Small and mid-sized factories want to hand over repetitive loading, packing and pick-and-place work without fencing off part of the floor. They need a six-axis collaborative robot arm with a two-finger gripper. It bolts to a bench, works beside people, notices when it bumps into someone, and can be moved to another job by two people.

It works indoors, among dust and occasional splashes, for one or two shifts a day. Nothing may hang outside the arm that could snag. The operator should feel no play at the tool. After a power cut every joint must hold its load, and a person must be able to free a joint by hand. The arm must know its position when it is switched on, without a homing run.

The maker is a machine builder that assembles by hand at benches. It can't keep a separate set of tools for each of the six joints. A field technician must be able to exchange a joint with ordinary hand tools.

| Item | Target or limit |
|---|---|
| Volume | 3,000 a year |
| Payload at the tool face, hand included | 5 kg |
| Reach, base axis to tool face | 850 mm |
| Travel and speed of each joint | ±360°, 180°/s |
| Mass with gripper | 22 kg at most |
| Supply from the control box | 48 V, 12.5 A at most; 200 W in typical work |
| Protection of the arm | IP54 |
| Bench pattern | four M8 on a 132 mm circle, two 8 mm dowels; foot 170 mm across at most |
| Tool face | ISO 9409-1-50-4-M6, with an eight-pin M8 connector for 24 V, 0.6 A |
| Gripped parts | up to 90 mm wide and 2 kg |
| Settling of a joint braked from rest | 2° at most |

**Design reasoning**

**What the stretched arm asks of the shoulder**

The worst steady load is the arm held out level with 5 kg at the tool face. I start with 425 mm from shoulder to elbow and 392.25 mm from elbow to wrist. The wrist's steps of 94.65 and 82.3 mm stand square to each other and add 125 mm more, so the tool face gets 943 mm from the shoulder axis. That covers the 850 mm with room to turn the hand.

With estimated masses, the shoulder carries 8.4 kg at 0.21 m, 2.3 kg at 0.71 m, 2.6 kg at 0.87 m and 5 kg at 0.94 m. Times 9.81, that is about 102 N m. The elbow sees about 43 N m. Wrist 1 sees 5 × 9.81 × 0.125 = 6 N m, plus about 1 N m from its own links.

**Two joints, three times each**

Six tailored joints are ruled out by the tooling limit. One size for all six is tempting, but a joint fit for the shoulder makes a link of about 3.7 kg where a wrist link needs only 1.2 kg. Three of those at the wrist add 7.5 kg. The arm then weighs nearly 27 kg, and the shoulder needs 102 + 7.5 × 0.85 × 9.81 = 165 N m. So I use two sizes: a large joint for base, shoulder and elbow, and a small one for the wrists. The elbow is oversized, which I accept to avoid a third set of tools.

The bench pattern limits the large joint. M8 heads are 13 mm across, so on the 132 mm circle they begin at a radius of 59.5 mm. A 116 mm joint leaves them 1.5 mm. The small joint is 75 mm across.

**Drive**

A planetary reducer with 5 arc minutes of play would let the tool move 1.4 mm at 943 mm, which an operator feels. I buy hollow strain wave gears instead, sizes 25 and 14, with crossed rollers as the output bearing. The ratio is 101, so 180°/s means 30 × 101 = 3,030 rpm.

| | Large | Small |
|---|---|---|
| Motor, rated | 1.6 N m | 0.27 N m |
| At the joint, 75% efficiency | 121 N m | 20 N m |
| Gear, average limit | 108 N m | 11 N m |
| Controller's peak limit | 150 N m | 28 N m |

The gear sets the limit in both. The wave generator is pressed onto a ground seat of the 42CrMo4 motor shaft, 24.02 mm in a 24 mm bore on the large joint. Two flats only back up the press fit, since flats alone would need play.

**Wires through the middle**

A hose outside the arm would snag, and it would need slack for two full turns at every joint. I run four wires, two for supply and two for the bus, through an aluminium tube inside the hollow shaft. The tube turns with the output. A full turn over the small joint's 100 mm tube lengthens a wire's path by only 0.4 mm. Each joint has its own drive board, so no motor leads run along the arm. The supply wires are 1.5 mm² to the elbow and 1 mm² beyond, and the whole chain carries 12.5 A.

The tube also turns the code disc of an absolute output encoder. A second absolute encoder reads the motor shaft. The control box keeps the count of whole turns, so no homing run is needed.

**Holding the arm without power**

A friction brake on the motor shaft that holds 1.2 N m would need about 126 N of spring force, and a magnet strong enough to pull that off. I use a steel star and a pin. A light spring, 1.3 N when pressed down, lifts the pin into the star's path, and a small solenoid pushes it 3.5 mm clear. The price is that a joint can turn until the next arm arrives. The small star has three arms, which makes 120° / 101 = 1.2°. The large one has four, 90° / 101 = 0.9°, because with three its joint would settle by more than 2°.

The star sits between friction linings, so a moving joint slips instead of stopping dead. The large clutch slips at 0.35 × 240 N × 2 × 13.6 mm = 2.3 N m. The load can put at most 108 / 101 = 1.1 N m on it.

A 100 Ω solenoid left on 48 V takes 23 W, and six would use 138 W of the 200 W. After 40 ms of full voltage they are held on a mean of 8 V, about 0.6 W each. The solenoid's rod ends beside the encoder cover, where a finger can press it once the joint's cap is off.

**Housings and couplings**

Each housing is a tee: a barrel for the drive and a side port for the neighbouring link. The large one would start as a 4.8 kg block if milled, to end with 3 mm walls. At 9,000 of each size a year I die-cast them in A380 over slides, with 0.8° of draft and 0.5 mm of stock on the seats. The bores for gear, seal plate, motor and rear bearing get narrower from the coupling end, so they are all cut from one side. The rim under the cap slants by 23°: high over the port, low at the back, where hands reach the board. Moulded polypropylene caps close it.

Coupling screws driven from inside would mean stripping the drive to change a joint. Mine sit outside, and seven of the nine couplings have keyholes for them. The joint passes over preset screw heads, twists by 12° or 15°, and is tightened with an open spanner. Ten M4 screws at 2.4 N m give about 3 kN each, and 10 × 3,000 × 0.15 × 0.05 m = 225 N m of friction against the 150 N m peak. Only the spigot's end face bears, and the rim stands 0.2 mm clear, so the distances between axes stay true.

A PTFE slide ring and a folded rubber ring close the gap over the screws, and both push back 4 mm for the spanner, except that the rubber ring must be drawn outward under the port. The cap's foam gasket is squeezed from 3 to 2 mm.

**Arms**

Stiffness sizes the tubes. The upper one is 86 × 4 mm in 6061-T6. At 102 N m it bends enough to lower the tool by about 0.3 mm, and a 60 × 4 mm tube would give three times that. The forearm is 75 × 3 mm. Turned ends are bonded over 20 mm. In the forearm collar the 150 N m peak shears the glue by 150,000 / (π × 35² × 20) = 1.9 MPa. Each lap has a cross pin, which sets the angle while the glue cures and keeps the arm on if the bond fails.

The forearm runs beside the upper arm with 41 mm between the tubes. A cast bend at the elbow carries it there.

**Tool end**

The tool flange holds a small board that makes 24 V for the M8 connector. The gripper is bought. It weighs 0.78 kg and its fingers open to about 109 mm. Its lead, left long, would loop out to about 100 mm from the tool's axis. I shorten it to 116 mm between plug and gripper and cover it with a smooth guard of moulded polypropylene, which two screws hold on a flat of the tool flange. The guard reaches 85 mm from the axis, so the hand is wider on that side, and it takes one more mould.

**Assembly and service**

Each joint is built from both ends. Rear bearing, motor, seal, gear and output flange go in from the coupling side; brake, board, heat sink and encoder from the cap side. Joints and arms are then coupled from the base upward and plugged together; then come the caps, the gripper and, last, the guard over its lead. To change a joint, the technician takes off its cap and those beside it, unplugs the wires, rolls back the rings, takes out the alignment screws and loosens the couplings at both its ends. At the wrists the supply contacts must also come out of their plug housings, which don't fit through the 7 mm tube. The upper arm's own screws take a hex key from outside.

**Check against the brief**

The model below lacks four changes asked for here: the spring terminals at the wrists, the steel keys in the large couplings, the brake buttons in the caps and the heat treatment of the large brake star. Its release waits for all four.

- Volume: 3,000 a year is to be proven in a pilot run.
- Payload 5 kg: not shown yet. With its centre at the tool face it takes 102 of 108 N m at the shoulder, and that 6% margin rests on estimated masses, which must be worked out from the finished parts before release. A load whose centre lies further out may pass the gear's average limit at full stretch. Long holds there go on the test list.
- Reach: met, 943 mm against 850 mm.
- Speed: to be tested under load. The gearing asks for 3,030 rpm, and the large motor's rating means 500 W / 1.6 N m = 2,980 rpm. The gear's 108 N m takes only 108 / (101 × 0.75) = 1.43 N m, so the motor's curve must show whether it gives that at 3,030 rpm on 48 V.
- Travel: no drive has a stop, and base and wrists can make their turns with the arm held clear. With the gripper on, wrist 2 can fold the hand back beside wrist 1, which then begins 57 mm from the tool's axis; the controller must keep the lead's guard turned away there. Missed at the shoulder, where the arm meets the bench, and at the elbow, where the folded forearm brings the wrist against the base joint before 180°. The controller must prevent both. I must ask the buyer whether less than ±360° will do at these two.
- Mass: met, 19.2 kg with gripper where 22 kg are allowed. Two people carry 9.6 kg each.
- Supply: 48 V × 12.5 A is 600 W, and one large joint at peak torque and full speed puts out 471 W, which takes about 630 W at 75% efficiency. The limit holds only if the controller plans all axes together within it. The typical 200 W is to be tested.
- IP54: to be tested.
- One or two shifts a day: life isn't shown. The hours of the gears, their bearings and the twisting wires have to be worked out for a typical cycle, then proven in an endurance run.
- Bench pattern and foot: met, four M8 and two 8 mm dowels on 132 mm, and 149 mm across of the 170 mm allowed.
- Tool face and connector: met, with four M6 on a 50 mm circle, a 63 mm boss and a 6 mm pin; the eight-pin M8 bears 1.5 A and the board gives 1 A at 24 V, for the 0.6 A asked.
- Gripped parts: met, 109 mm for parts of 90 mm, and the gripper's rated 2 kg. The gripper, not the arm, limits what is picked up.
- Settling: met on paper at 1.7° of the 2° allowed, and to be tested. The clutch may slip while it stops the load. With three arms the large star would allow 1.2°, and 108 N m × 0.021 rad = 2.3 J, against 232 − 108 = 124 N m, is 1° more without friction in the gear: 2.2° in all. With its four arms it is 90° / 101 = 0.9°, plus 0.9° × 108 / 124 = 0.8° of slip. The small clutch slips at 0.4 × 101 = 40 N m, so three arms do there: 1.2° plus 1.2° × 11 / 29 = 0.5°. The fourth arm leaves the pin less time to rise, which the test must cover. It also makes the star heavier: if the pin is let go at full speed, one arm takes 0.46 J where it would take 0.36 J and 1,200 MPa with three. That is 1,200 × √(0.46 / 0.36) = 1,360 MPa against a yield of 1,450 MPa, which is close, so this stop goes on the test list too. 42CrMo4 has that yield only when hardened for it, so the star's heat treatment must be specified.
- Holding without power: met on paper, 2.3 against 1.1 N m at the large clutch.
- Position at switch-on: met within one turn. If a joint is freed and turned further without power, its count of turns must be checked.
- No play at the tool: to be tested; the gears and their pressed drive have none by design.
- Nothing outside the arm: met. The one lead outside, the gripper's, runs under its guard, whose edges stand at most 5 mm off the hand.
- Freeing by hand: missed as drawn. A finger can press the rod, but the cap must come off first, and its three or four screws need a T10 key. Each cap needs a sealed button above the rod, whose shape has to be worked out.
- Tooling: met, with two sets of joint tools instead of six.
- Exchange of a joint: missed at the wrists, and to be tried in the field. Spanner and keys do for the screws, but the wrists' supply contacts need a release tool. Their plugs must give way to spring terminals that a screwdriver opens; room for these on the small board has to be worked out.
- Noticing a bump: to be tested. There are no torque sensors; contact is judged from motor current. As wrist 3 turns, the lead's guard passes wrist 2 with a gap of only 16 mm, which can pinch a finger. At the 28 N m peak the guard's outer end would press with 28 / 0.085 = 330 N, so the test must cover this gap. ISO/TS 15066 allows a finger only 140 N, so the controller must first limit wrist 3's torque to suit, or the gap must be widened.

Two more doubts remain. The clutch's friction is assumed, so slip torque is tried on every joint. At 2.3 × 101 = 232 N m a caught brake also asks about as much as the coupling's friction holds, and in one direction, where the screws' shanks don't meet the ends of their slots, a radial alignment screw is the only backup. That needs a stop test. As 232 N m beats the 225 N m of friction, and a coupling that turns back can drop the arm, each large keyhole coupling also needs a steel key that holds the clutch's highest slip torque alone. The wall round the seat is only 2.5 mm thick, so the key's size and place have to be worked out, and it is one more part to undo.

design.py (build123d, millimetres) builds the pieces and their assembly, and ends with product, the parts list, where each made piece names the folder of its shop programs. Its other words: bodies: what moves as one, the first standing still; joins: how the copies of a body hold; joints: a tree, each at 0 in the pose drawn; stops: copies that meet at the end of a range; loops: pins that close a linkage; couples: gears, screws, belts and cables; followers: pushed along until they touch; springs: their two ends; cables: drawn only; order: each copy with the way it comes from, and how far; show: about six seconds of the product at work; stands: false if it is held, hung or bolted down; mounted: what a wall, door or bench holds; part_of: the larger machine; yearly: how many are made in a year; spec: the ratings, loads, sizes and flows of such a product; drives: what moves each axis; tools: tool points with their payload; unit: two parts of one bought reducer or screw. Part 1 of 3:

FILE: design.py
"""Six-axis collaborative arm, 5 kg payload and 850 mm reach, with a two-finger gripper."""
import math
from functools import cache
from types import SimpleNamespace as Sizes

from build123d import *


# ---------------------------------------------------------------- axes
AXES = ("base", "shoulder", "elbow", "wrist 1", "wrist 2", "wrist 3")
POSE = (-13, -76.7, -52.5, -102, 58.5, 23)  # the controller's angles; upright is 0, -90, 0, -90, 0, 0
TRAVEL, SPEED, RATIO = 360, 180, 101
UPPER_ARM, FOREARM, WRIST_OFFSET = 425, 392.25, 109.15
BASE_TURN = -17  # the way the robot cable leaves

# ---------------------------------------------------------------- fits and threads
PITCH = {2.5: 0.45, 3: 0.5, 4: 0.7, 6: 1, 8: 1, 12: 1.5}  # M8 and M12 are the connectors' fine threads
CLEAR = {2.5: 2.7, 3: 3.4, 4: 4.5, 6: 6.6}
CAP_HEAD = {2.5: (4.5, 2), 3: (5.5, 2.5), 4: (7, 3), 6: (10, 5), 8: (13, 6)}  # ISO 4762: head, key
HEX_HEAD = {3: (5.5, 2, 6, 0.5), 4: (7, 2.8, 8, 0.8)}  # ISO 10644: flats, height, washer, its thickness
SLIP, BOND, RUBBER_FIT, BEARING_FIT, BEARING_SLIP = 0.03, 0.04, 0.15, 0.005, 0.01  # on the radius
LEAD, STOCK, DRAFT = 0.4, 0.5, 0.8
TAPER = math.tan(math.radians(DRAFT))

# ---------------------------------------------------------------- joint modules
# A module's z runs from its coupling face to its cap, and its side port looks along +x.
SLANT = 23  # of the rim under the cap
RISE = math.tan(math.radians(SLANT))
FOOT, FLANGE_RIM, SPIGOT, ALIGN_AT = 7, 2, 6, 3.2
RING_WIDTH, RING_FREE, RING_BODY, RING_LIP, RING_CREST, RING_LAP = 4, 4.5, 1.3, 1, 0.4, 0.8
RIM_RELIEF = 0.2  # between a coupling's rim and the face of its seat
FLAT_PLAY = 0.1  # across the motor shaft's flats in the wave generator
CAM_PRESS = 0.01  # on the radius of the wave generator's ground seat, which drives it without backlash; the flats only back it up
FOOT_RELIEF = 0.8  # of the barrel's mouth round the gear
CAP_GAP, BEAD, BEAD_HEIGHT = 0.5, 1.2, 3.5
GASKET, GASKET_SET, GASKET_GROOVE, GROOVE_LIP = 3, 2, 2.8, 0.8
CAP_SIDE = GASKET_GROOVE + 2 * GROOVE_LIP - BEAD
WEB, GEAR_WALL, SEAL_WIDTH, WAVE_WASHER = 3, 2.5, 4, 1
# Heights above the deck, which is the motor's end wall
REAR_TOP, BOSS_TOP, SHIM, BRAKE_WASHER, LINING, STAR, STAR_TIP, TAIL_FLAT = 2, 3.5, 0.5, 1, 0.5, 2, 3, 0.8
STAR_AT = REAR_TOP + SHIM + BRAKE_WASHER + LINING
DISC_SPRINGS_AT = STAR_AT + STAR + LINING + BRAKE_WASHER
MAGNET_AT, MAGNET_SCREW_AT, MAGNET_TOP, MAGNET_RIM = 10.8, 12.9, 16.6, 1.8
BOARD_AT, BOARD, SPACER, SINK, MID_POST, COVER, TOP_POST, CAP_FLOOR = 18, 1.6, 2, 3, 10, 1, 5, 1.8
SINK_AT = BOARD_AT + BOARD + SPACER
ENCODER_AT = SINK_AT + SINK
COVER_AT = ENCODER_AT + MID_POST
CAP_SEAT = COVER_AT + COVER + TOP_POST
TUBE_TOP = COVER_AT + COVER + 0.4
PILLAR, POST_FLATS, POST_HOLE, STUD, LONG_STUD, GAP_PAD = 5.8, 5, 3.2, 5, 12, 1.25
HEAD_HEIGHT, HEAD_WIDTH, HEAD_REACH, HEAD_SCREWS = 9.5, 23, 8, [(3.5, 8.5), (3.5, -8.5)]  # read head, from the disc's edge
DISC_SCREW_AT, SET_SCREW, SET_SCREW_ANGLE = 7, 4, 157
BEARING_FLANGE = 0.8  # of the cable tube's bearing
NOSE_WALL, NOSE_FLOOR, NOSE_PRESS, NOSE_PIN, NOSE_PIN_LENGTH = 3, 1, 0.02, 2, 4  # the cable tube's socket; the press is on the radius
PIN_BORE, PIN_D, PIN_SHANK, PIN_HEAD_D, PIN_HEAD, PIN_AT, PIN_BITE = 5, 4.9, 16.5, 10.5, 2.5, 3.7, 2.1
BRAKE_STROKE, SPRING_D, SPRING_WIRE, SPRING_FITTED, SPRING_FREE, SPRING_COILS = 3.5, 4.5, 0.35, 10, 13.5, 10
COIL_D, COIL_HEIGHT, COIL_END, COIL_PINS, COIL_DRILL, PLUNGER_D, ROD_D, ROD_HOLE = 10.5, 11, 1.5, 7, 0.8, 5, 2, 2.8
COIL_FRAME, COIL_OHMS = (8, 14), 100
CORD, GROOVE_DEPTH, GROOVE_WIDTH = 1, 0.75, 1.3  # O-rings

LARGE = Sizes(
    name="Large", r=58, port_z=65.2, port_x=70.65, rim_z=102, wall=3,
    cap=[(2.2, 55.4, 127, 0.075), (2.8, 54.5, 134.3, 0), (6, 43, 136.5, 0)], crown=139.5, cap_wall=2.5, label=(40, 108),
    screw=4, bolt_r=50, places=12, twist=12, spigot_r=55.5, keyhole=9, hub_r=45, bolt=16, crest_r=56.9, ring_neck=0.7,
    # size 25 strain wave gear
    gear_z=6, spline_top=16, race_z=18, hat_z=36.7, gear_top=40, pitch_r=32, spline_r=42.5, race_r=44, gear_r=55,
    spline_bolt_r=38.5, gear_bolt_r=51, gear_bolts=12, spline_bolts=16, spline_bolt=25, gear_bolt=30, gear_head="ISO4762", counterbore=8,
    # motor, shaft and cable tube
    stator_r=42.5, stator_z=45, stator_top=81, end_turn=6, gap_r=25, deck=87.5, lead_r=34, lead_slot=(17.5, 9),
    front=(6804, 20, 32, 7), rear=(6805, 25, 37, 7), steady=(6702, 15, 21, 4), front_z=-1, seal=(28, 35),
    rear_boss=Sizes(r=22, length=4), snap_ring=Sizes(groove=38.2, width=2.3, thick=1.5), wave=Sizes(width=3, strip=0.4, free=2.1, newtons=75),
    shaft_bore=16, cam_d=24, cam_flats=21, cam_top=18, collar_d=32, rotor_d=28, tail_d=22, tube=(15, 12), nose=10,
    # brake, encoders and board
    brake=(46, 90), lobe=10, star_arms=4, arm_width=8.5, arm_root=10, shim_d=30, clutch_d=32, disc_spring=Sizes(strip=0.55, free=1.35, pair=1.55, newtons=240), circlip=(21, 1.2),
    magnet_d=34.5, sensor_r=13.5, disc_r=30, head_angle=-90, plate_r=38, board_r=49.5, plug_r=44, riser_r=51.7,
    post_r=46.5, posts=(45, 135, 225, 315), pad=(24, 8, 39), power_d=2.1, phase_d=2, loop=44.8, lead_angle=-6, risers=(0.5, -12, 9, 12),
    plugs=[("J1", "Spade lug", -16), ("J7", "Spade lug", -7), ("J2", "Spade lug", -25), ("J8", "Spade lug", -34),
           ("J3", "Bus plug", -58), ("J4", "Bus plug", 5), ("J5", "Large motor plug", 24), ("J6", "Encoder plug", -90)],
    rated=108, peak=150)
SMALL = Sizes(
    name="Small", r=37.5, port_z=47.3, port_x=47.35, rim_z=72, wall=2.5,
    cap=[(0.5, 36.6, 93, 0.04), (0.6, 36.2, 100.6, 0), (1, 27, 102.4, 0)], crown=104.5, cap_wall=2, label=(28, 78),
    screw=3, bolt_r=31, places=10, twist=15, spigot_r=35.5, keyhole=6.8, hub_r=27, bolt=14, crest_r=36.5, ring_neck=0.5,
    # size 14 strain wave gear
    gear_z=5, spline_top=11.5, race_z=13.5, hat_z=26, gear_top=28.5, pitch_r=18, spline_r=25, race_r=27, gear_r=35,
    spline_bolt_r=22, gear_bolt_r=32, gear_bolts=8, spline_bolts=8, spline_bolt=20, gear_bolt=20, gear_head="ISO7380", counterbore=6,
    # motor, shaft and cable tube
    stator_r=25, stator_z=32.5, stator_top=50.5, end_turn=3.5, gap_r=15, deck=54.5, lead_r=19.3, lead_slot=(9.6, 5.6),
    front=(6802, 15, 24, 5), rear=(6803, 17, 26, 5), steady=(6700, 10, 15, 4), front_z=-0.5, seal=(18, 24),
    rear_boss=Sizes(r=15.2, length=3), snap_ring=Sizes(groove=26.8, width=1.75, thick=1.2), wave=Sizes(width=2.4, strip=0.35, free=1.7, newtons=60),
    shaft_bore=11, cam_d=17, cam_flats=15.4, cam_top=12.5, collar_d=22, rotor_d=19, tail_d=15, tube=(10, 7), nose=5,
    # brake, encoders and board
    brake=(28.5, 90), lobe=8.4, star_arms=3, arm_width=5, arm_root=4, shim_d=21, clutch_d=21, disc_spring=Sizes(strip=0.3, free=0.8, pair=0.95, newtons=65), circlip=(14.3, 1),
    magnet_d=30, sensor_r=11.2, disc_r=19, head_angle=-120, plate_r=23.5, board_r=31.3, plug_r=27, riser_r=32.8,
    post_r=29, posts=(60, 180, 300), pad=(16, 5, 26), power_d=1.7, phase_d=1.3, loop=42, lead_angle=13, risers=(-5, -2, -8, -11),
    plugs=[("J1", "Power plug", -1), ("J2", "Power plug", 19),
           ("J3", "Bus plug", -43), ("J4", "Bus plug", -30), ("J5", "Small motor plug", 39), ("J6", "Encoder plug", -120)],
    rated=11, peak=28)
MODULES = (LARGE, LARGE, LARGE, SMALL, SMALL, SMALL)
# Keyed headers with their plugs: poles, pitch, width, depth, height
PLUGS = {"Spade lug": (1, 0, 4.6, 7.5, 17.5), "Power plug": (2, 3.96, 8, 5, 11), "Bus plug": (2, 2.54, 5.2, 3.2, 12),
         "Large motor plug": (3, 5.08, 15.5, 7.5, 12), "Small motor plug": (3, 2.54, 8, 4.8, 12), "Encoder plug": (5, 1.5, 8.5, 3.5, 6)}
TOOL_PLUGS = {"Tool power plug": (2, 3.96, 8, 9, 5), "Tool bus plug": (2, 2.54, 5.2, 9, 5), "Tool signal plug": (8, 1.5, 13, 9, 5)}  # side entry
PLUG_DRILL, TAB_LEGS = {0: 1.4, 1.5: 0.7, 2.54: 1, 3.96: 1.5, 5.08: 1.8}, 5.08  # plated holes, by the header's pitch
TOOL_PLUG_AT, TOOL_PLUG_WIRE = dict(zip(TOOL_PLUGS, ((-13.5, 0, 180), (0, 13.5, 90), (3, -11.5, 180)))), 3  # x, y and turn; the wires' height

# ---------------------------------------------------------------- base, arms and tool flange
BASE_D, BASE_HEIGHT, BASE_RIM, BASE_SLOPE_TOP, BASE_PAD, BASE_NOTCH_R, BASE_FLARE = 149, 24, 7, 15, 7.5, 7.5, 30
BASE_PCD, BASE_HOLE, BASE_DOWEL, BASE_DOWEL_DEPTH = 132, 8.5, 8, 5
BASE_ROOM_R, BASE_FLOOR, INLET_X, INLET_Z, INLET_WIDTH, INLET_CORNER, INLET_DIP = 42, 2.5, 58.5, 9, 28, 5.5, 4.6
UPPER_TUBE, UPPER_WALL, FORE_TUBE, FORE_WALL, LAP = 86, 4, 75, 3, 20
ARM_FLANGE, ARM_FLANGE_NECK, ARM_SCREW_SEAT = 4.5, 7.5, 2.5
ELBOW_Z = LARGE.port_x + SMALL.port_z + SMALL.port_x - WRIST_OFFSET  # the forearm's axis, from the elbow's coupling face
ELBOW_NECK, ELBOW_NECK_R, ELBOW_SOCKET_R, ELBOW_WALL, COLLAR = 63, 40, 36, 3, 2.5
ELBOW_SOCKET = LAP + 4.5  # deep enough to cut right through the two screw ribs behind the neck
ELBOW_SLEEVE_R, ELBOW_PIN_AT = 39.5, 14
WRIST_END, TUBE_PIN_AT, TUBE_PIN_SUNK = 9, 5, 0.3
UPPER_TUBE_LENGTH = UPPER_ARM - 2 * (LARGE.port_x + ARM_FLANGE_NECK)
FORE_TUBE_LENGTH = FOREARM - SMALL.port_x - WRIST_END - ELBOW_NECK - COLLAR
UPPER_LAP_R, FORE_LAP_R = UPPER_TUBE / 2 - UPPER_WALL + 0.5, FORE_TUBE / 2 - FORE_WALL + 0.5
TOOL_LENGTH, TOOL_SEAM, SEAM_WIDTH, TOOL_CENTRE_HOLE, TOOL_COUNTERSINK = 35, 7, 0.4, 6, 6.8
TOOL_BOSS, TOOL_STEP, TOOL_RECESS, TOOL_PCD, TOOL_PIN = 63, 6.5, 31.5, 50, 6  # ISO 9409-1-50-4-M6
SOCKET_Z, SOCKET_X, SOCKET_FLAT, SOCKET_NUT = 14, 35.5, 12, (11, 3)  # M8 eight-pin tool connector, IEC 61076-2-104
SOCKET_HOLE, SOCKET_WALL, SOCKET_COLLAR, SOCKET_HEX, SOCKET_BAY, BAY_CORNER = 8.1, 4, 3, 12, 21, 3.2
BAY_FLOOR = SOCKET_Z + SOCKET_HEX / 2 + 0.1
TOOL_LEAD_D, TOOL_LOOP_X, TOOL_LOOP, TOOL_LOOP_RISE = 2.4, 8, 14.6, 6  # the connector's lead and its service loop
TOOL_ROOM_R, TOOL_BOARD_R, TOOL_BOARD_FLAT, TOOL_LEDGE_R, TOOL_BOARD_SCREWS = 26, 25.4, 21, 19, [(0, 22), (0, -22)]
TOOL_LEDGE = SOCKET_Z + TOOL_PLUG_WIRE + BOARD
TOOL_ROOM_TOP = TOOL_LEDGE + 3

# ---------------------------------------------------------------- gripper, from the tool face
BRACKET, CHEEK, CHEEK_SCREWS, GRIPPER_WIDTH, GRIPPER_LEAD_Z = 4, 3, (33, 50), 54, 67
GRIPPER_LEAD_D, LEAD_SLEEVE, GRIPPER_EDGE = 4, 28, 2.5
# Guard over the gripper's lead, in the tool flange's frame: x of the lead's run, of the guard's outside and of its open edge
GUARD_LEAD_X, GUARD_REACH, GUARD_FOOT, GUARD_WIDTH, GUARD_WALL, GUARD_END = 79.5, 85, 32, 14, 1.6, 2
GUARD_SEAT, GUARD_FLAT, GUARD_EAR, GUARD_SCREW, GUARD_SCREWS = 34.5, 20, 2.5, 8, [(11, 24.5), (-11, 24.5)]
CRANK_AT, ROCKER_AT, FINGER_LINK, LINK_WIDTH, FORK, PIVOT, GRIP_SWING = (17, 105), (7.5, 121.5), 55, 14, 6, 4, 80


# ================================================================ helpers
def polar(r, angle, z=0.0):
    return Vector(r * math.cos(math.radians(angle)), r * math.sin(math.radians(angle)), z)


def spin(angle):
    return Rot(0, 0, angle)


def evenly(count):
    return [(k + 0.5) * 360 / count for k in range(count)]


def coupling_angles(s):
    """Evenly spaced, less the two places in line with the alignment screw."""
    return [k * 360 / s.places for k in range(s.places) if k % (s.places // 2)]


def port(s):
    return Pos(s.port_x, 0, s.port_z) * Rot(0, 90, 0)


def rim_plane(s, lift=0.0):
    return Plane((0, 0, s.rim_z + lift / math.cos(math.radians(SLANT))), x_dir=(1, 0, RISE), z_dir=(-RISE, 0, 1))


def rim_oval(r):
    """In the rim's plane, what is a circle seen from above."""
    with BuildSketch() as sketch:
        Ellipse(r / math.cos(math.radians(SLANT)), r)
    return sketch.sketch


def contour(profile):
    """Corners (r, z), (r, z, chamfer) or (r, z, -radius) as points (r, z, radius of the arc that ends there; + is clockwise)."""
    points = []
    for k, (r, z, *edge) in enumerate(profile):
        if not edge:
            points.append((r, z, 0))
            continue
        here = Vector(r, z)
        back, on = ((Vector(*profile[n % len(profile)][:2]) - here).normalized() for n in (k - 1, k + 1))
        leg = edge[0] if edge[0] > 0 else -edge[0] / math.tan(math.radians(back.get_angle(on)) / 2)
        start, end = here + back * leg, here + on * leg
        points += [(start.X, start.Y, 0), (end.X, end.Y, 0 if edge[0] > 0 else math.copysign(edge[0], back.cross(on).Z))]
    return points


def turned(profile):
    """A half section revolved about z."""
    points = contour(profile)
    with BuildPart() as part:
        with BuildSketch(Plane.XZ):
            with BuildLine():
                for start, end in zip(points[-1:] + points, points):
                    if end[2]:
                        RadiusArc(start[:2], end[:2], end[2])
                    else:
                        Line(start[:2], end[:2])
            make_face()
        revolve(axis=Axis.Z)
    return part.part


def ring(inner, outer, low, high):
    return turned([(inner, low), (outer, low), (outer, high), (inner, high)])


def hexagon(flats, low, high):
    with BuildPart() as part:
        with BuildSketch(Plane.XY.offset(low)):
            RegularPolygon(flats / 2, 6, major_radius=False)
        extrude(amount=high - low)
    return part.part


def drilled(points, way, d, depth):
    """A pattern of plain holes that enter at the points and run along way."""
    return Sizes(points=[Vector(p) for p in points], way=Vector(way), d=d, depth=depth, core=d, core_depth=depth, kind="drill")


def tapped(points, way, d, grip):
    """Tapped holes for screws that go grip deep; tap and drill each run two pitches further."""
    pitch = PITCH[d]
    return Sizes(**vars(drilled(points, way, d, grip + 2 * pitch)) | dict(core=d - pitch, core_depth=grip + 4 * pitch, kind="tap"))


def reamed(points, way, d, depth):
    return Sizes(**vars(drilled(points, way, d, depth)) | dict(core=d - 0.2, core_depth=depth + 0.7, kind="ream"))


def through(pattern, depth):
    """The same pattern with its core hole drilled on to depth."""
    return Sizes(**vars(pattern) | dict(core_depth=depth))


def bores(*patterns):
    """The room that hole patterns take."""
    rooms = []
    for p in patterns:
        step = [(p.d / 2, p.depth), (p.core / 2, p.depth)] if p.core < p.d else []
        hole = turned([(0, 0), (p.d / 2, 0), *step, (p.core / 2, p.core_depth), (0, p.core_depth)])
        rooms += [Plane(at, z_dir=p.way) * hole for at in p.points]
    return rooms


def rib(inner, outer, width, top, foot):
    """A drafted, round-ended rib along +x that stands on foot."""
    with BuildPart() as part:
        with BuildSketch(Plane.XY.offset(foot)):
            with Locations(((inner + outer) / 2, 0)):
                SlotCenterToCenter(outer - inner, width + 2 * abs(top - foot) * TAPER)
        extrude(amount=top - foot, taper=DRAFT)
    return part.part


def hoop(x, r, z, rise=0.0):
    """A section that is round seen from above and rises toward +x: its centre and two half axes."""
    return Vector(x, 0, z), Vector(r, 0, r * rise), Vector(0, r, 0)


def upright_hoop(x, r, z):
    return Vector(x, 0, z), Vector(0, 0, r), Vector(0, r, 0)


def blend(hoops, halves=(1, -1)):
    """The skin from the first section to the last; those between them pull it, and set its tangents."""
    weights = [[1, math.sqrt(0.5), 1]] * len(hoops)
    return [Face.make_bezier_surface([[c + v * side, c + u * half + v * side, c + u * half] for c, u, v in hoops], weights)
            for half in halves for side in (1, -1)]


def lid(section):
    centre, u, v = section
    plane = Plane(centre, x_dir=u, z_dir=u.cross(v))
    return Face(Wire.make_circle(v.length, plane) if math.isclose(u.length, v.length) else Wire.make_ellipse(u.length, v.length, plane))


def sewn(faces):
    return Solid(Shell(faces)).fix()


UP, DOWN, OUT, IN = (0, 0, 1), (0, 0, -1), (1, 0, 0), (-1, 0, 0)


# ================================================================ couplings
# A seat's z points out of its recess; the alignment screw stands on its -x side.
def seat_holes(s, seat):
    plane = Plane(seat)
    grip = s.bolt - SPIGOT - FLANGE_RIM - 0.5
    flat = plane.from_local_coords((0.4 - s.r, 0, -ALIGN_AT))
    return dict(coupling=tapped([plane.from_local_coords(polar(s.bolt_r, a, -SPIGOT)) for a in coupling_angles(s)], -plane.z_dir, s.screw, grip),
                spot=drilled([flat - plane.x_dir * 2], plane.x_dir, 6, 2),
                align=drilled([flat], plane.x_dir, 3.1, s.r - s.spigot_r))


def seat_recess(s):
    """What is machined from a cast seat: its face, and the recess with its lead-in."""
    return turned([(0, -SPIGOT), (s.spigot_r, -SPIGOT), (s.spigot_r, 0, LEAD), (s.r + 1, 0), (s.r + 1, 2), (0, 2)])


def seat_pocket_r(s):
    return s.spigot_r - STOCK - 0.3


def seat_core(s, depth):
    """The slide that forms a cast seat: the recess, and a pocket with a rib under each screw."""
    mouth = STOCK - SPIGOT
    with BuildPart() as core:
        with BuildSketch(Plane.XY.offset(mouth)) as pocket:
            Circle(seat_pocket_r(s))
            with Locations([spin(a) * Pos(s.bolt_r + 5, 0) for a in coupling_angles(s)]):
                SlotCenterToCenter(10, s.screw + 2.5, mode=Mode.SUBTRACT)
            fillet([v for v in pocket.vertices() if math.hypot(v.X, v.Y) > seat_pocket_r(s) - 0.1 and abs(v.Y) > 1], 1.5)
        extrude(amount=-depth - mouth, taper=DRAFT)
        add(turned([(0, mouth), (s.spigot_r - STOCK - 0.1, mouth), (s.spigot_r - STOCK + 0.2, STOCK), (0, STOCK)]))
    return core.part


def spigot_profile(s, rim=FLANGE_RIM):
    """Only the spigot's end face bears, right under the screws; the rim stands clear of the seat."""
    return [(s.spigot_r - SLIP, -SPIGOT, LEAD), (s.spigot_r - SLIP, RIM_RELIEF), (s.r, RIM_RELIEF, 0.2), (s.r, rim, 0.2)]


def spigot_holes(s):
    return dict(align=tapped([(-s.spigot_r, 0, -ALIGN_AT)], OUT, 3, 4.5))


def keyholes(s):
    """Head and washer pass the wide end; a twist brings the shank to the narrow end."""
    with BuildSketch() as sketch:
        for angle in coupling_angles(s):
            SlotArc(Edge.make_circle(s.bolt_r, start_angle=angle, end_angle=angle + s.twist), CLEAR[s.screw])
            with Locations(polar(s.bolt_r, angle + s.twist)):
                Circle(s.keyhole / 2)
    return sketch.sketch


# ================================================================ housings
def housing_skin(s):
    """Barrel and side port of one diameter, blended into a tee and cut off at a slant."""
    neck = s.port_x - 1
    foot, rim, mouth = hoop(0, s.r, FOOT), hoop(0, s.r, s.rim_z, RISE), upright_hoop(neck, s.r, s.port_z)
    faces = blend([mouth, hoop(0, s.r, s.port_z, 1), rim], [1])
    faces += blend([(mouth[0], -mouth[1], mouth[2]), hoop(0, s.r, s.port_z, -1), foot], [1])
    faces += blend([foot, rim], [-1])
    for y in (s.r, -s.r):
        curves = [Edge.make_bezier((neck, y, s.port_z), (0, y, s.port_z), (0, y, z)) for z in (FOOT, s.rim_z)]
        faces.append(Face(Wire([*curves, Edge.make_line((0, y, FOOT), (0, y, s.rim_z))])))
    with BuildPart() as skin:
        add(sewn([*faces, lid(foot), lid(rim), lid(mouth)]))
        add(port(s) * ring(0, s.r, -1, STOCK))
    return skin.part


def housing_seats(s):
    """Radius and floor of the seats for gear, seal plate, stator and rear bearing"""
    return [(s.gear_r, s.gear_top), (s.stator_r + 0.5, s.gear_top + 3), (s.stator_r, s.stator_top - s.end_turn), (s.rear[2] / 2 + BEARING_SLIP, s.deck + REAR_TOP)]


def motor_roof(s):
    """The underside of the deck, and of the rear bearing."""
    return s.deck + REAR_TOP - s.rear[3]


def snap_groove(s):
    """Root radius and flanks of the groove whose snap ring shuts the rear bearing in"""
    return s.snap_ring.groove / 2, motor_roof(s) - s.snap_ring.thick - 0.05, motor_roof(s) + 0.05


def gear_core(s):
    gear, _, stator, bearing = ((r - STOCK, z - STOCK) for r, z in housing_seats(s))
    roof, lip = motor_roof(s), s.rear[2] / 2 - 1.8
    boss, mouth = s.rear_boss.r, roof - s.rear_boss.length
    return turned([(0, FOOT - STOCK), (s.gear_r + FOOT_RELIEF, FOOT - STOCK), (s.gear_r + 0.25, s.gear_top - 9), (gear[0] + 0.1, s.gear_top - 8), (gear[0] - 0.1, gear[1]),
                   (stator[0] + 0.25, gear[1]), (stator[0] - 0.35, stator[1]), (s.stator_r - 1.3, stator[1]), (s.stator_r - 1.5, roof, -1),
                   (boss + 0.2, roof, -0.8), (boss, mouth), (bearing[0] + 0.2, mouth), (bearing[0] - 0.1, bearing[1]),
                   (lip, bearing[1]), (lip - 0.1, s.deck + BOSS_TOP), (0, s.deck + BOSS_TOP)])


def barrel_room(s):
    top, floor = s.rim_z + RISE * s.r + 1, s.gear_top + WEB
    return turned([(0, floor), (s.r - s.wall - (top - floor) * TAPER, floor, -1), (s.r - s.wall, top), (0, top)])


@cache
def motor_sleeve(name):
    """The stator's sleeve and the deck: bearing boss, lobe for the brake pin, pillars for the board, and a slot that passes the motor's plug"""
    s = SIZES[name]
    floor, boss = s.gear_top + 1, s.rear[2] / 2 + 2.5
    with BuildPart() as sleeve:
        add(turned([(0, floor), (s.stator_r + 2.5 + (s.deck - floor) * TAPER, floor), (s.stator_r + 2.5, s.deck), (boss + 0.2, s.deck),
                    (boss, s.deck + BOSS_TOP, -1), (0, s.deck + BOSS_TOP)]))
        add(spin(s.brake[1]) * rib(s.brake[0] - 6, s.brake[0], s.lobe, s.deck, floor))
        top = s.deck + BOARD_AT + STOCK
        with Locations([polar(s.post_r, a) for a in s.posts]):
            add(turned([(0, floor), (PILLAR / 2 + (top - floor) * TAPER, floor), (PILLAR / 2, top), (0, top)]))
        with BuildSketch(Plane.XY.offset(s.deck)):
            with Locations(polar(s.lead_r, s.lead_angle)):
                RectangleRounded(*s.lead_slot, 2, rotation=s.lead_angle + 90)
        extrude(amount=motor_roof(s) - s.deck, taper=DRAFT, mode=Mode.SUBTRACT)
    return sleeve.part


@cache
def cap_core(name):
    s = SIZES[name]
    with BuildPart() as core:
        add(barrel_room(s))
        add(motor_sleeve(name), mode=Mode.SUBTRACT)
        with Locations([spin(a) for a in (*s.posts, s.brake[1]) if 90 <= a <= 270]):
            add(rib(s.stator_r, s.r, 2, s.deck - 5, s.gear_top), mode=Mode.SUBTRACT)
        with Locations([spin(a) for a in evenly(s.gear_bolts)]):
            add(rib(s.stator_r, s.r, s.screw + 2.2, s.gear_top + 3.3 * s.screw, s.gear_top), mode=Mode.SUBTRACT)
    return core.part


@cache
def port_core(name):
    s = SIZES[name]
    cup = s.gear_top + 3.3 * s.screw
    with BuildPart() as core:
        add(port(s) * seat_core(s, s.port_x - 0.3 * s.r))
        add(turned([(0, 0), (s.gear_r + GEAR_WALL, 0), (s.gear_r + GEAR_WALL, cup), (s.r - 8, cup + 2), (0, cup + 2)]), mode=Mode.SUBTRACT)
        add(barrel_room(s), mode=Mode.SUBTRACT)
    return core.part


@cache
def housing_casting(name):
    s = SIZES[name]
    with BuildPart() as casting:
        add(housing_skin(s))
        add(motor_sleeve(name))
        for core in (cap_core(name), port_core(name), gear_core(s)):
            add(core, mode=Mode.SUBTRACT)
    return casting.part


def housing_holes(s):
    guide = reamed([polar(*s.brake, s.deck)], DOWN, PIN_BORE, PIN_SHANK + 0.5)
    return dict(gear=tapped([polar(s.gear_bolt_r, a, s.gear_top) for a in evenly(s.gear_bolts)], UP, s.screw, s.race_z + s.gear_bolt - s.gear_top),
                pillars=drilled([polar(s.post_r, a, s.deck + BOARD_AT + STOCK) for a in s.posts], DOWN, PILLAR + 1.2, STOCK),
                posts=tapped([polar(s.post_r, a, s.deck + BOARD_AT) for a in s.posts], DOWN, 3, LONG_STUD + BOARD_AT - ENCODER_AT),
                brake=through(guide, PIN_SHANK + SPRING_FITTED - PIN_AT), **seat_holes(s, port(s)))


def housing(s):
    with BuildPart() as part:
        add(housing_casting(s.name))
        gear, plate, stator, bearing = housing_seats(s)
        mouth = motor_roof(s) - s.rear_boss.length
        add(turned([(0, FOOT), (gear[0], FOOT), gear, (plate[0], gear[1], LEAD), plate, (stator[0], plate[1]), stator, (bearing[0] + LEAD, stator[1]),
                    (bearing[0] + LEAD, mouth), (bearing[0], mouth + LEAD), bearing, (0, bearing[1])]), mode=Mode.SUBTRACT)
        add(ring(0, *snap_groove(s)), mode=Mode.SUBTRACT)
        add(port(s) * seat_recess(s), mode=Mode.SUBTRACT)
        add(bores(*housing_holes(s).values()), mode=Mode.SUBTRACT)
    return part.part


SIZES = {s.name: s for s in (LARGE, SMALL)}


def make_large_housing():
    return housing(LARGE)


def make_small_housing():
    return housing(SMALL)


# ================================================================ caps and their gasket grooves
def cap_dome(s, inset=0.0, side=None):
    """A leaning side, a rounded shoulder and a shallow crown. The side is set in by side, if that differs from the crown's inset."""
    side = side or inset
    rim = hoop(0, s.r - side, rim_plane(s, CAP_GAP).origin.Z, RISE)
    shoulder, corner, edge = (hoop(x, r - side * a, z - inset * b, rise) for (x, r, z, rise), a, b in zip(s.cap, (1, 1, 0.2), (0.1, 0.85, 1)))
    x, r, sag = edge[0].X, edge[2].Y, s.crown - inset - edge[0].Z
    arc = Edge.make_tangent_arc((x, 0, s.crown - inset), OUT, (x + r, 0, s.crown - inset - sag))
    return sewn([lid(rim), *blend([rim, shoulder]), *blend([shoulder, corner, edge]), Face.revolve(arc, 360, Axis((x, 0, 0), UP))])


def cap_ridge(s):
    """A low ridge up the back, from the bead to the screw."""
    with BuildPart() as ridge:
        with BuildSketch(Plane.YZ):
            with Locations((0, s.deck + CAP_SEAT + CAP_FLOOR + 1)):
                Trapezoid(3, s.r + 4, 89, align=(Align.CENTER, Align.MAX))
        extrude(amount=-2 * s.r)
        add(cap_dome(s, -0.7), mode=Mode.INTERSECT)
    return ridge.part


@cache
def cap_outside(name):
    s = SIZES[name]
    z = rim_plane(s, CAP_GAP).origin.Z
    bead = [hoop(0, s.r + BEAD, z, RISE), hoop(0, s.r + BEAD - 0.06, z + BEAD_HEIGHT, RISE)]
    with BuildPart() as field:  # the raised field for the joint's label
        with BuildSketch(Plane.YZ):
            with Locations((0, s.label[1])):
                Trapezoid(s.label[0] + 4, s.r, 87, align=(Align.CENTER, Align.MAX))
        extrude(amount=-2 * s.r)
        add(cap_dome(s, -0.4), mode=Mode.INTERSECT)
    with BuildPart() as outside:
        add(cap_dome(s))
        add(sewn([*blend(bead), *map(lid, bead)]))
        add(field.part)
        if 180 in s.posts:
            add(cap_ridge(s))
        with Locations([spin(a) for a in s.posts]):
            add(rib(s.post_r, s.r + 5, 6.4, s.deck + CAP_SEAT + CAP_FLOOR, s.crown), mode=Mode.SUBTRACT)
    return outside.part


@cache
def cap_inside(name):
    s = SIZES[name]
    with BuildPart() as inside:
        add(cap_dome(s, s.cap_wall, CAP_SIDE))
        with Locations([spin(a) for a in s.posts]):
            add(rib(s.post_r, s.r + 5, 9.4, s.deck + CAP_SEAT, s.crown), mode=Mode.SUBTRACT)
    return inside.part


def gasket_band(s, spread=0.0):
    outer = s.r + BEAD - GROOVE_LIP
    with BuildSketch() as sketch:
        add(rim_oval(outer + spread))
        add(rim_oval(outer - GASKET_GROOVE - spread), mode=Mode.SUBTRACT)
    return sketch.sketch


def gasket_groove(s):
    """Grips the gasket, which so stays in the cap. Rim and pillars are both machined from the foot, and the foam is squeezed by 1 +- 0.2"""
    with BuildPart() as groove:
        extrude(rim_plane(s, CAP_GAP) * gasket_band(s), amount=(GASKET_SET - CAP_GAP) / math.cos(math.radians(SLANT)), dir=UP)
    return groove.part


def cap_holes(s):
    return drilled([polar(s.post_r, a, s.deck + CAP_SEAT) for a in s.posts], UP, CLEAR[3], CAP_FLOOR)


def cap(s):
    with BuildPart() as part:
        add(cap_outside(s.name))
        add(cap_inside(s.name), mode=Mode.SUBTRACT)
        add(gasket_groove(s), mode=Mode.SUBTRACT)
        add(bores(cap_holes(s)), mode=Mode.SUBTRACT)
    return part.part


def make_large_cap():
    return cap(LARGE)


def make_small_cap():
    return cap(SMALL)


# ================================================================ elbow counterpart
ELBOW_SEAT = Rot(0, 180, 0)
ELBOW_MOUTH = Pos(ELBOW_NECK, 0, ELBOW_Z) * Rot(0, 90, 0)


def elbow_bend(inset=0.0):
    """A reducing bend from the coupling to the forearm, full at the back."""
    r, neck = LARGE.r - inset, ELBOW_NECK_R - inset
    hoops = [hoop(0, -r, FOOT), hoop(0, -r, 41 - inset / 2, -0.45),
             (Vector(24, 0, ELBOW_Z), Vector(inset - 34, 0, neck), Vector(0, -neck - 7, 0)),
             (Vector(ELBOW_NECK - 1, 0, ELBOW_Z), Vector(0, 0, neck), Vector(0, -neck, 0))]
    with BuildPart() as bend:
        add(sewn([*blend(hoops), lid(hoops[0]), lid(hoops[-1])]))
        add(ring(0, r, -STOCK, FOOT))
        add(ELBOW_MOUTH * ring(0, neck, -1, STOCK))
    return bend.part


def sleeve_end():
    """The drafted inner end of the neck's sleeve, where the two slides shut on each other."""
    return Plane((ELBOW_NECK - LAP - 1, 0, ELBOW_Z), z_dir=(1, 0, TAPER))


def elbow_sleeve():
    """Carries the collar's socket on into the bend"""
    with BuildPart() as sleeve:
        with BuildSketch(Plane.YZ.offset(ELBOW_NECK)):
            with Locations((0, ELBOW_Z + ELBOW_SLEEVE_R)):
                SlotCenterToCenter(2 * ELBOW_SLEEVE_R, 2 * ELBOW_SLEEVE_R, rotation=90)
        extrude(amount=-ELBOW_SOCKET - 2)
        split(bisect_by=sleeve_end())
    return sleeve.part


@cache
def elbow_core():
    with BuildPart() as room:
        add(elbow_bend(ELBOW_WALL))
        add(ring(0, LARGE.r, -1, SPIGOT))
    with BuildPart() as core:
        add(ELBOW_SEAT * seat_core(LARGE, ELBOW_Z + ELBOW_NECK_R - 1))
        add(room.part, mode=Mode.INTERSECT)
        add(elbow_sleeve(), mode=Mode.SUBTRACT)
    return core.part


@cache
def neck_core():
    r = ELBOW_SOCKET_R - STOCK
    with BuildPart() as core:
        add(ELBOW_MOUTH * turned([(0, -ELBOW_SOCKET), (r - 0.3, -ELBOW_SOCKET), (r + 0.2, STOCK), (0, STOCK)]))
        split(bisect_by=sleeve_end())
    return core.part


@cache
def elbow_casting():
    with BuildPart() as casting:
        add(elbow_bend())
        add(elbow_core(), mode=Mode.SUBTRACT)
        add(neck_core(), mode=Mode.SUBTRACT)
    return casting.part


def elbow_holes():
    """The collar's pin is driven from inside the coupling."""
    pin = drilled([(ELBOW_NECK - ELBOW_PIN_AT, 0, ELBOW_Z - ELBOW_SLEEVE_R - 1)], UP, 3, 6)
    return dict(pin=pin, **seat_holes(LARGE, ELBOW_SEAT))


def make_elbow_counterpart():
    with BuildPart() as part:
        add(elbow_casting())
        add(ELBOW_SEAT * seat_recess(LARGE), mode=Mode.SUBTRACT)
        add(ELBOW_MOUTH * turned([(0, -ELBOW_SOCKET), (ELBOW_SOCKET_R, -ELBOW_SOCKET), (ELBOW_SOCKET_R, 0, LEAD), (ELBOW_NECK_R + 1, 0), (ELBOW_NECK_R + 1, 2), (0, 2)]),
            mode=Mode.SUBTRACT)
        add(bores(*elbow_holes().values()), mode=Mode.SUBTRACT)
    return part.part


# ================================================================ base
def base_profile():
    s, floor = LARGE, BASE_HEIGHT - SPIGOT
    return [(0, 0), (BASE_D / 2, 0, LEAD), (BASE_D / 2, BASE_RIM), (s.r + 2, BASE_SLOPE_TOP), (s.r, BASE_SLOPE_TOP + 2), (s.r, BASE_HEIGHT, 0.2),
            (s.spigot_r, BASE_HEIGHT, LEAD), (s.spigot_r, floor), (BASE_ROOM_R, floor, LEAD), (BASE_ROOM_R, BASE_FLOOR, -1), (0, BASE_FLOOR)]


def base_holes():
    inlet = tapped([(INLET_X, 0, INLET_Z)], IN, 12, INLET_X - BASE_ROOM_R + 1)
    return dict(bolts=drilled([polar(BASE_PCD / 2, a, BASE_PAD) for a in evenly(4)], DOWN, BASE_HOLE, BASE_PAD + 1),
                dowels=reamed([polar(BASE_PCD / 2, a) for a in (90, 270)], UP, BASE_DOWEL, BASE_DOWEL_DEPTH),
                inlet=inlet, **seat_holes(LARGE, Pos(0, 0, BASE_HEIGHT)))


def base_notch():
    """The flared seat of a mounting bolt, on +x."""
    tip = Vector(BASE_PCD / 2 - BASE_NOTCH_R / math.sin(math.radians(BASE_FLARE)), 0)
    with BuildSketch() as sketch:
        Polygon(tip, tip + polar(45, -BASE_FLARE), tip + polar(45, BASE_FLARE), align=None)
        fillet(sketch.vertices().sort_by(Axis.X)[0], BASE_NOTCH_R)
    return sketch.sketch


def inlet_notch():
    with BuildSketch() as sketch:
        with Locations((INLET_X, 0)):
            RectangleRounded(30, INLET_WIDTH, INLET_CORNER, align=(Align.MIN, Align.CENTER))
    return sketch.sketch


def make_base():
    with BuildPart() as part:
        add(turned(base_profile()))
        for angle in evenly(4):
            extrude(Pos(0, 0, BASE_PAD) * spin(angle) * base_notch(), amount=BASE_HEIGHT, mode=Mode.SUBTRACT)
        extrude(inlet_notch(), amount=BASE_HEIGHT, mode=Mode.SUBTRACT)
        add(bores(*base_holes().values()), mode=Mode.SUBTRACT)
    return part.part


# ================================================================ upper arm and forearm
def arm_tube_profile(d, wall, lap_r, length):
    """Drawn tube, bored at both ends for the bonded laps."""
    r, bore, lap = d / 2, d / 2 - wall, LAP + 1
    return [(r, 0, 0.2), (r, length, 0.2), (lap_r, length, LEAD), (lap_r, length - lap), (bore, length - lap - 1), (bore, lap + 1), (lap_r, lap), (lap_r, 0, LEAD)]


def tube_pin_holes(d, *heights):
    """Every bonded lap has a cross pin, which clocks the axes parallel while the glue sets and keeps the arm on if the bond fails."""
    return drilled([(d / 2, 0, z) for z in heights], IN, 3, 12)


def upper_tube_holes():
    return tube_pin_holes(UPPER_TUBE, TUBE_PIN_AT, UPPER_TUBE_LENGTH - TUBE_PIN_AT)


def upper_tube_profile():
    return arm_tube_profile(UPPER_TUBE, UPPER_WALL, UPPER_LAP_R, UPPER_TUBE_LENGTH)


def make_upper_arm_tube():
    with BuildPart() as part:
        add(turned(upper_tube_profile()))
        add(bores(upper_tube_holes()), mode=Mode.SUBTRACT)
    return part.part


def arm_flange_profile():
    neck, lap, end = UPPER_TUBE / 2, UPPER_LAP_R - BOND, ARM_FLANGE_NECK + LAP
    return [(lap - 4, -SPIGOT, 1), *spigot_profile(LARGE, ARM_FLANGE), (neck, ARM_FLANGE, -2.5), (neck, ARM_FLANGE_NECK), (lap, ARM_FLANGE_NECK),
            (lap, end, 0.8), (lap - 4, end, 1)]


def arm_flange_holes():
    s = LARGE
    return dict(heads=drilled([polar(s.bolt_r, a, ARM_FLANGE + 0.5) for a in coupling_angles(s)], DOWN, s.counterbore, ARM_FLANGE + 0.5 - ARM_SCREW_SEAT),
                screws=drilled([polar(s.bolt_r, a, ARM_SCREW_SEAT) for a in coupling_angles(s)], DOWN, CLEAR[s.screw], ARM_SCREW_SEAT + SPIGOT + 1),
                pin=tube_pin_holes(UPPER_TUBE, ARM_FLANGE_NECK + TUBE_PIN_AT), **spigot_holes(s))


def make_upper_arm_flange():
    with BuildPart() as part:
        add(turned(arm_flange_profile()))
        add(bores(*arm_flange_holes().values()), mode=Mode.SUBTRACT)
    return part.part


def fore_tube_profile():
    return arm_tube_profile(FORE_TUBE, FORE_WALL, FORE_LAP_R, FORE_TUBE_LENGTH)


def fore_tube_holes():
    return tube_pin_holes(FORE_TUBE, TUBE_PIN_AT, FORE_TUBE_LENGTH - TUBE_PIN_AT)


def make_forearm_tube():
    with BuildPart() as part:
        add(turned(fore_tube_profile()))
        add(bores(fore_tube_holes()), mode=Mode.SUBTRACT)
    return part.part


def collar_profile():
    """Two full laps: the elbow's peak torque shears their glue with 2 MPa."""
    socket, lap, high = ELBOW_SOCKET_R - BOND, FORE_LAP_R - BOND, COLLAR + LAP
    return [(lap - 2.5, -LAP, 0.6), (socket, -LAP, 0.6), (socket, 0), (ELBOW_NECK_R, 0, 0.2), (ELBOW_NECK_R, COLLAR, 1), (lap, COLLAR), (lap, high, 0.8), (lap - 2.5, high, 0.6)]


def collar_holes():
    return tube_pin_holes(FORE_TUBE, -ELBOW_PIN_AT, COLLAR + TUBE_PIN_AT)


def make_forearm_collar():
    with BuildPart() as part:
        add(turned(collar_profile()))
        add(bores(collar_holes()), mode=Mode.SUBTRACT)
    return part.part


def wrist_end_profile():
    """Its groove takes the preset screw heads and the spanner, and then the arm ring."""
    s, lap, end = SMALL, FORE_LAP_R - BOND, WRIST_END + LAP
    groove = FLANGE_RIM + RING_WIDTH
    return [(s.hub_r - 5, -SPIGOT, 1), *spigot_profile(s)[:-1], (s.r, FLANGE_RIM), (s.hub_r, FLANGE_RIM), (s.hub_r, groove), (s.r, groove),
            (s.r, WRIST_END, 0.2), (lap, WRIST_END), (lap, end, 0.8), (lap - 3.5, end, 1), (lap - 3.5, WRIST_END + 3, -1), (s.hub_r - 5, WRIST_END + 3, 1)]


def wrist_end_pin():
    return tube_pin_holes(FORE_TUBE, WRIST_END + TUBE_PIN_AT)


def make_arm_ring():
    """A static seal, squeezed by 11% between the flanks of the wrist end's groove."""
    inner, r, middle = SMALL.spigot_r - 1, SMALL.r, RING_FREE / 2
    return turned([(inner, 0), (r, 0), (r, middle - 0.5), (r - 0.3, middle), (r, middle + 0.5), (r, RING_FREE, -0.5), (inner, RING_FREE)])


def make_forearm_wrist_end():
    with BuildPart() as part:
        add(turned(wrist_end_profile()))
        extrude(Pos(0, 0, -SPIGOT) * keyholes(SMALL), amount=SPIGOT + FLANGE_RIM, dir=UP, mode=Mode.SUBTRACT)
        add(bores(*spigot_holes(SMALL).values(), wrist_end_pin()), mode=Mode.SUBTRACT)
    return part.part


# ================================================================ tool flange
TOOL_SEAT = Rot(0, 180, 0)


def tool_flange_profile():
    s, step = SMALL, TOOL_LENGTH - TOOL_STEP
    seam = [(s.r, TOOL_SEAM), (s.r - 0.2, TOOL_SEAM), (s.r - 0.2, TOOL_SEAM + SEAM_WIDTH), (s.r, TOOL_SEAM + SEAM_WIDTH)]
    return [(0, TOOL_ROOM_TOP), (TOOL_LEDGE_R, TOOL_ROOM_TOP), (TOOL_LEDGE_R, TOOL_LEDGE), (TOOL_ROOM_R, TOOL_LEDGE), (TOOL_ROOM_R, SPIGOT, LEAD), (s.spigot_r, SPIGOT),
            (s.spigot_r, 0, LEAD), (s.r, 0, 0.2), *seam, (s.r, step, 1.5), (TOOL_BOSS / 2, step), (TOOL_BOSS / 2, TOOL_LENGTH, 1), (TOOL_RECESS / 2, TOOL_LENGTH, LEAD),
            (TOOL_RECESS / 2, step), (0, step)]


def tool_flange_holes():
    return dict(tool=tapped([polar(TOOL_PCD / 2, a, TOOL_LENGTH) for a in evenly(4)], DOWN, 6, 8),
                pin=reamed([polar(TOOL_PCD / 2, 0, TOOL_LENGTH)], DOWN, TOOL_PIN, TOOL_STEP),
                centre=drilled([(0, 0, TOOL_LENGTH - TOOL_STEP)], DOWN, TOOL_CENTRE_HOLE, 8),
                socket=drilled([(SOCKET_X, 0, SOCKET_Z)], IN, SOCKET_HOLE, SOCKET_WALL + 0.5),
                board=tapped([(x, y, TOOL_LEDGE) for x, y in TOOL_BOARD_SCREWS], UP, 2.5, 4.5),
                guard=tapped([(GUARD_SEAT, y, z) for y, z in GUARD_SCREWS], IN, 3, GUARD_SCREW - GUARD_EAR), **seat_holes(SMALL, TOOL_SEAT))


def make_tool_flange():
    with BuildPart() as part:
        add(turned(tool_flange_profile()))
        with BuildSketch(Plane.YZ.offset(SOCKET_X)):
            with Locations((0, SOCKET_Z)):
                Rectangle(SMALL.r, SOCKET_FLAT)
        extrude(amount=SMALL.r - SOCKET_X, mode=Mode.SUBTRACT)
        with BuildSketch(Plane.YZ.offset(GUARD_SEAT)):  # the flat for the lead guard's ears
            with Locations((0, GUARD_FLAT)):
                Rectangle(SMALL.r, TOOL_LENGTH - GUARD_FLAT, align=(Align.CENTER, Align.MIN))
        extrude(amount=SMALL.r - GUARD_SEAT, mode=Mode.SUBTRACT)
        with BuildSketch(Plane.XY.offset(SPIGOT)):  # the connector's bay, whose floor keeps its collar from turning
            RectangleRounded(SOCKET_X - SOCKET_WALL, SOCKET_BAY, BAY_CORNER, align=(Align.MIN, Align.CENTER))
        extrude(amount=BAY_FLOOR - SPIGOT, mode=Mode.SUBTRACT)
        holes = tool_flange_holes()
        add(bores(*holes.values()), mode=Mode.SUBTRACT)
        with Locations(holes["tool"].points + holes["pin"].points):
            Cone(TOOL_COUNTERSINK / 2 - 1, TOOL_COUNTERSINK / 2, 1, align=(Align.CENTER, Align.CENTER, Align.MAX), mode=Mode.SUBTRACT)
    return part.part


def pin_row(place, count, pitch, d):
    """The plated holes of a header."""
    return drilled([(place * Pos(0, (n - (count - 1) / 2) * pitch)).position for n in range(count)], DOWN, d, BOARD)


def tool_plug_place(kind):
    x, y, turn = TOOL_PLUG_AT[kind]
    return Pos(x, y, BOARD) * spin(turn)


def tool_board_pins():
    return {kind: pin_row(tool_plug_place(kind), count, pitch, PLUG_DRILL[pitch]) for kind, (count, pitch, *_) in TOOL_PLUGS.items()}


def tool_board_outline():
    """Its flat passes the connector's lead"""
    with BuildSketch() as sketch:
        Circle(TOOL_BOARD_R)
        with Locations((TOOL_BOARD_FLAT, 0)):
            Rectangle(TOOL_BOARD_R, 2 * TOOL_BOARD_R, align=(Align.MIN, Align.CENTER), mode=Mode.SUBTRACT)
        with Locations(TOOL_BOARD_SCREWS):
            Circle(CLEAR[2.5] / 2, mode=Mode.SUBTRACT)
    return sketch.sketch


def plate(outline, thickness, *holes):
    with BuildPart() as part:
        extrude(outline, amount=thickness, dir=UP)
        for pattern in holes:
            add(bores(pattern), mode=Mode.SUBTRACT)
    return part.part


def make_tool_board():
    return plate(tool_board_outline(), BOARD, *tool_board_pins().values())


# ================================================================ pieces of a joint, in either size
def cap_gasket_outline(s):
    return gasket_band(s, RUBBER_FIT)

def slide_ring_profile(s):
    """Its sleeve can go back into the housing by the flat ring's whole width before it meets the gear screws."""
    low, step, top = FLANGE_RIM, FOOT - RING_WIDTH, FOOT + RING_LAP
    return [(s.spigot_r - 1.1, low), (s.r, low), (s.r, step), (s.spigot_r, step), (s.spigot_r, top, 0.3), (s.spigot_r - 1.1, top)]


def flat_ring_profile(s):
    """40 Shore A, at its free width. Its lip is one fold of a bellows, so that the crest stays in the middle of the housing's faced foot as it is squeezed.
    The ring stands still on the housing, and holds the slide ring on the turning output flange with about 50 N."""
    crest, neck, knee = s.crest_r, s.r - s.ring_neck, s.r - 0.1
    root, fold = RING_BODY + 0.6, RING_BODY + 1.8
    return [(s.spigot_r, 0), (s.r, 0), (s.r, RING_BODY), (neck, RING_BODY), (neck, root - 0.2), (knee, fold - 0.5), (knee, fold + 0.2),
            (crest + RING_CREST / 2, RING_FREE), (crest - RING_CREST / 2, RING_FREE), (crest - RING_LIP / 2, RING_FREE - RING_CREST),
            (knee - RING_LIP, fold), (knee - RING_LIP - s.ring_neck, root), (s.spigot_r, root)]


def bearing_groove(s):
    """Root radius and flanks of the groove whose O-ring seals round the floating front bearing and keeps its ring from creeping"""
    middle = s.front_z + s.front[3] / 2
    return s.front[2] / 2 + GROOVE_DEPTH, middle - GROOVE_WIDTH / 2, middle + GROOVE_WIDTH / 2


def output_flange_profile(s):
    """Spigot and keyhole plate outside; inside, the seats of circular spline, O-rings, front bearing and cable tube.
    A nose makes the tube's socket about one diameter long; it is bored with the bearing's seat"""
    bearing, floor, seal, tube = s.front[2] / 2 + BEARING_SLIP, s.front_z - WAVE_WASHER, s.gear_z - GROOVE_DEPTH, s.tube[0] / 2 + BEARING_FIT - NOSE_PRESS
    root, low, high = bearing_groove(s)
    nose, end = s.tube[0] / 2 + NOSE_WALL, -SPIGOT - s.nose
    return [(s.tube[1] / 2, end, 0.3), (nose, end, 0.8), (nose, -SPIGOT), *spigot_profile(s),
            (s.hub_r, FLANGE_RIM), (s.hub_r, s.gear_z + 2, LEAD), (s.spline_r, s.gear_z + 2, LEAD), (s.spline_r, s.gear_z),
            (s.pitch_r + 1.5, s.gear_z), (s.pitch_r + 1.5, seal), (bearing, seal, LEAD), (bearing, high), (root, high), (root, low), (bearing, low),
            (bearing, floor), (tube, floor, LEAD), (tube, tube_foot(s)), (s.tube[1] / 2, tube_foot(s))]


def tube_foot(s):
    return NOSE_FLOOR - SPIGOT - s.nose


def nose_pin_hole(s):
    """A spring pin through the nose and the tube's wall drives the output encoder. It ends short of the bore"""
    return drilled([(s.tube[0] / 2 + NOSE_WALL, 0, (tube_foot(s) - SPIGOT) / 2)], IN, NOSE_PIN, NOSE_PIN_LENGTH + 1.5)


def spline_screw_seat(s):
    return s.screw + 0.5 - SPIGOT


def output_flange_holes(s):
    angles = evenly(s.spline_bolts)
    return dict(heads=drilled([polar(s.spline_bolt_r, a, -SPIGOT) for a in angles], UP, s.counterbore, spline_screw_seat(s) + SPIGOT),
                screws=drilled([polar(s.spline_bolt_r, a, spline_screw_seat(s)) for a in angles], UP, CLEAR[s.screw], s.gear_z - spline_screw_seat(s) + 0.5),
                **spigot_holes(s))


def output_flange(s):
    with BuildPart() as part:
        add(turned(output_flange_profile(s)))
        extrude(Pos(0, 0, -SPIGOT) * keyholes(s), amount=SPIGOT + FLANGE_RIM, dir=UP, mode=Mode.SUBTRACT)
        add(bores(*output_flange_holes(s).values(), nose_pin_hole(s)), mode=Mode.SUBTRACT)
    return part.part


def rotor_span(s):
    return s.stator_z + s.end_turn - 0.5, s.stator_top - s.end_turn + 0.5


def circlip_groove(s):
    """DIN 471: root radius and flanks. The upper flank sets the height of the disc springs."""
    top = s.deck + DISC_SPRINGS_AT + s.disc_spring.pair + s.circlip[1]
    return s.circlip[0] / 2, top - s.circlip[1] - 0.1, top


def ground_seats(s):
    """Radius and ends of the seats of front bearing, wave generator, lip seal and rear bearing."""
    cam_z = s.front_z + s.front[3]
    return [(s.front[1] / 2 + BEARING_FIT, s.front_z, cam_z), (s.cam_d / 2 + CAM_PRESS, cam_z, s.cam_top), (s.seal[0] / 2, s.cam_top, rotor_span(s)[0] - 3),
            (s.rear[1] / 2 + BEARING_FIT, motor_roof(s), s.deck + REAR_TOP - 0.3)]


def motor_shaft_profile(s, stock=0.0):
    """Seats of front bearing, wave generator, lip seal, rotor, rear bearing, brake and magnet ring"""
    (front, _, cam_z), (cam, _, _), (land, _, collar_z), (rear, rear_z, tail_z) = ((r + stock, *ends) for r, *ends in ground_seats(s))
    collar, rotor, tail, bore = s.collar_d / 2, s.rotor_d / 2 - BOND, s.tail_d / 2 - 0.02, s.shaft_bore / 2
    rotor_z, end = rotor_span(s)[0], s.deck + MAGNET_TOP - 0.7
    root, low, high = circlip_groove(s)
    return [(bore, s.front_z, 0.2), (front, s.front_z, LEAD), (front, cam_z), (cam, cam_z, 0.3), (cam, s.cam_top), (land, s.cam_top, 0.2), (land, collar_z),
            (collar, collar_z, 0.2), (collar, rotor_z, 0.2), (rotor, rotor_z), (rotor, rear_z, 0.3), (rear, rear_z), (rear, tail_z, LEAD), (tail, tail_z),
            (tail, low), (root, low), (root, high), (tail, high), (tail, end, LEAD), (bore, end, 0.2)]


def two_flats(d, across, low, high):
    with BuildPart() as flats:
        with BuildSketch(Plane.XY.offset(low)):
            Rectangle(d + 2, d)
            Rectangle(across, d, mode=Mode.SUBTRACT)
        extrude(amount=high - low)
    return flats.part


def shaft_flats(s, play=0.0):
    return two_flats(s.cam_d, s.cam_flats - play, s.front_z + s.front[3], s.cam_top)


def tail_flats(s):
    """Width across and lower end of the flats that drive the brake washers and seat the magnet ring's screw."""
    return s.tail_d - 2 * TAIL_FLAT, s.deck + REAR_TOP + SHIM - 0.3


def motor_shaft(s):
    with BuildPart() as part:
        add(turned(motor_shaft_profile(s)))
        add(spin(SET_SCREW_ANGLE) * two_flats(s.tail_d, *tail_flats(s), s.deck + MAGNET_TOP), mode=Mode.SUBTRACT)
        add(shaft_flats(s, FLAT_PLAY), mode=Mode.SUBTRACT)
    return part.part


def tube_seats(s):
    """Radius and ends of the ground lengths: tight in the flange and the bearing, and a close slide beyond it for the code disc."""
    step = s.deck + ENCODER_AT + BEARING_FLANGE
    return (s.tube[0] / 2 + BEARING_FIT, tube_foot(s), step), (s.tube[0] / 2 - BEARING_SLIP, step, s.deck + TUBE_TOP)


def cable_tube_profile(s, stock=0.0):
    ((seat, low, step), (end, _, high)), inner = tube_seats(s), s.tube[1] / 2
    return [(inner, low, 0.2), (seat + stock, low, LEAD + stock), (seat + stock, step), (end + stock, step + LEAD), (end + stock, high, LEAD + stock), (inner, high, 0.2)]


def cable_tube(s):
    with BuildPart() as part:
        add(turned(cable_tube_profile(s)))
        add(bores(nose_pin_hole(s)), mode=Mode.SUBTRACT)
    return part.part


def seal_plate_profile(s):
    (r, top), seat, bore = housing_seats(s)[1], s.seal[1] / 2, s.seal[0] / 2 + 0.5
    low = top - 1 - SEAL_WIDTH
    return [(seat, low, LEAD), (seat + 2.5, low, 0.3), (seat + 2.5, top - 2.7), (r - BOND, top - 2.7), (r - BOND, top, 0.3), (bore, top), (bore, top - 1), (seat, top - 1)]
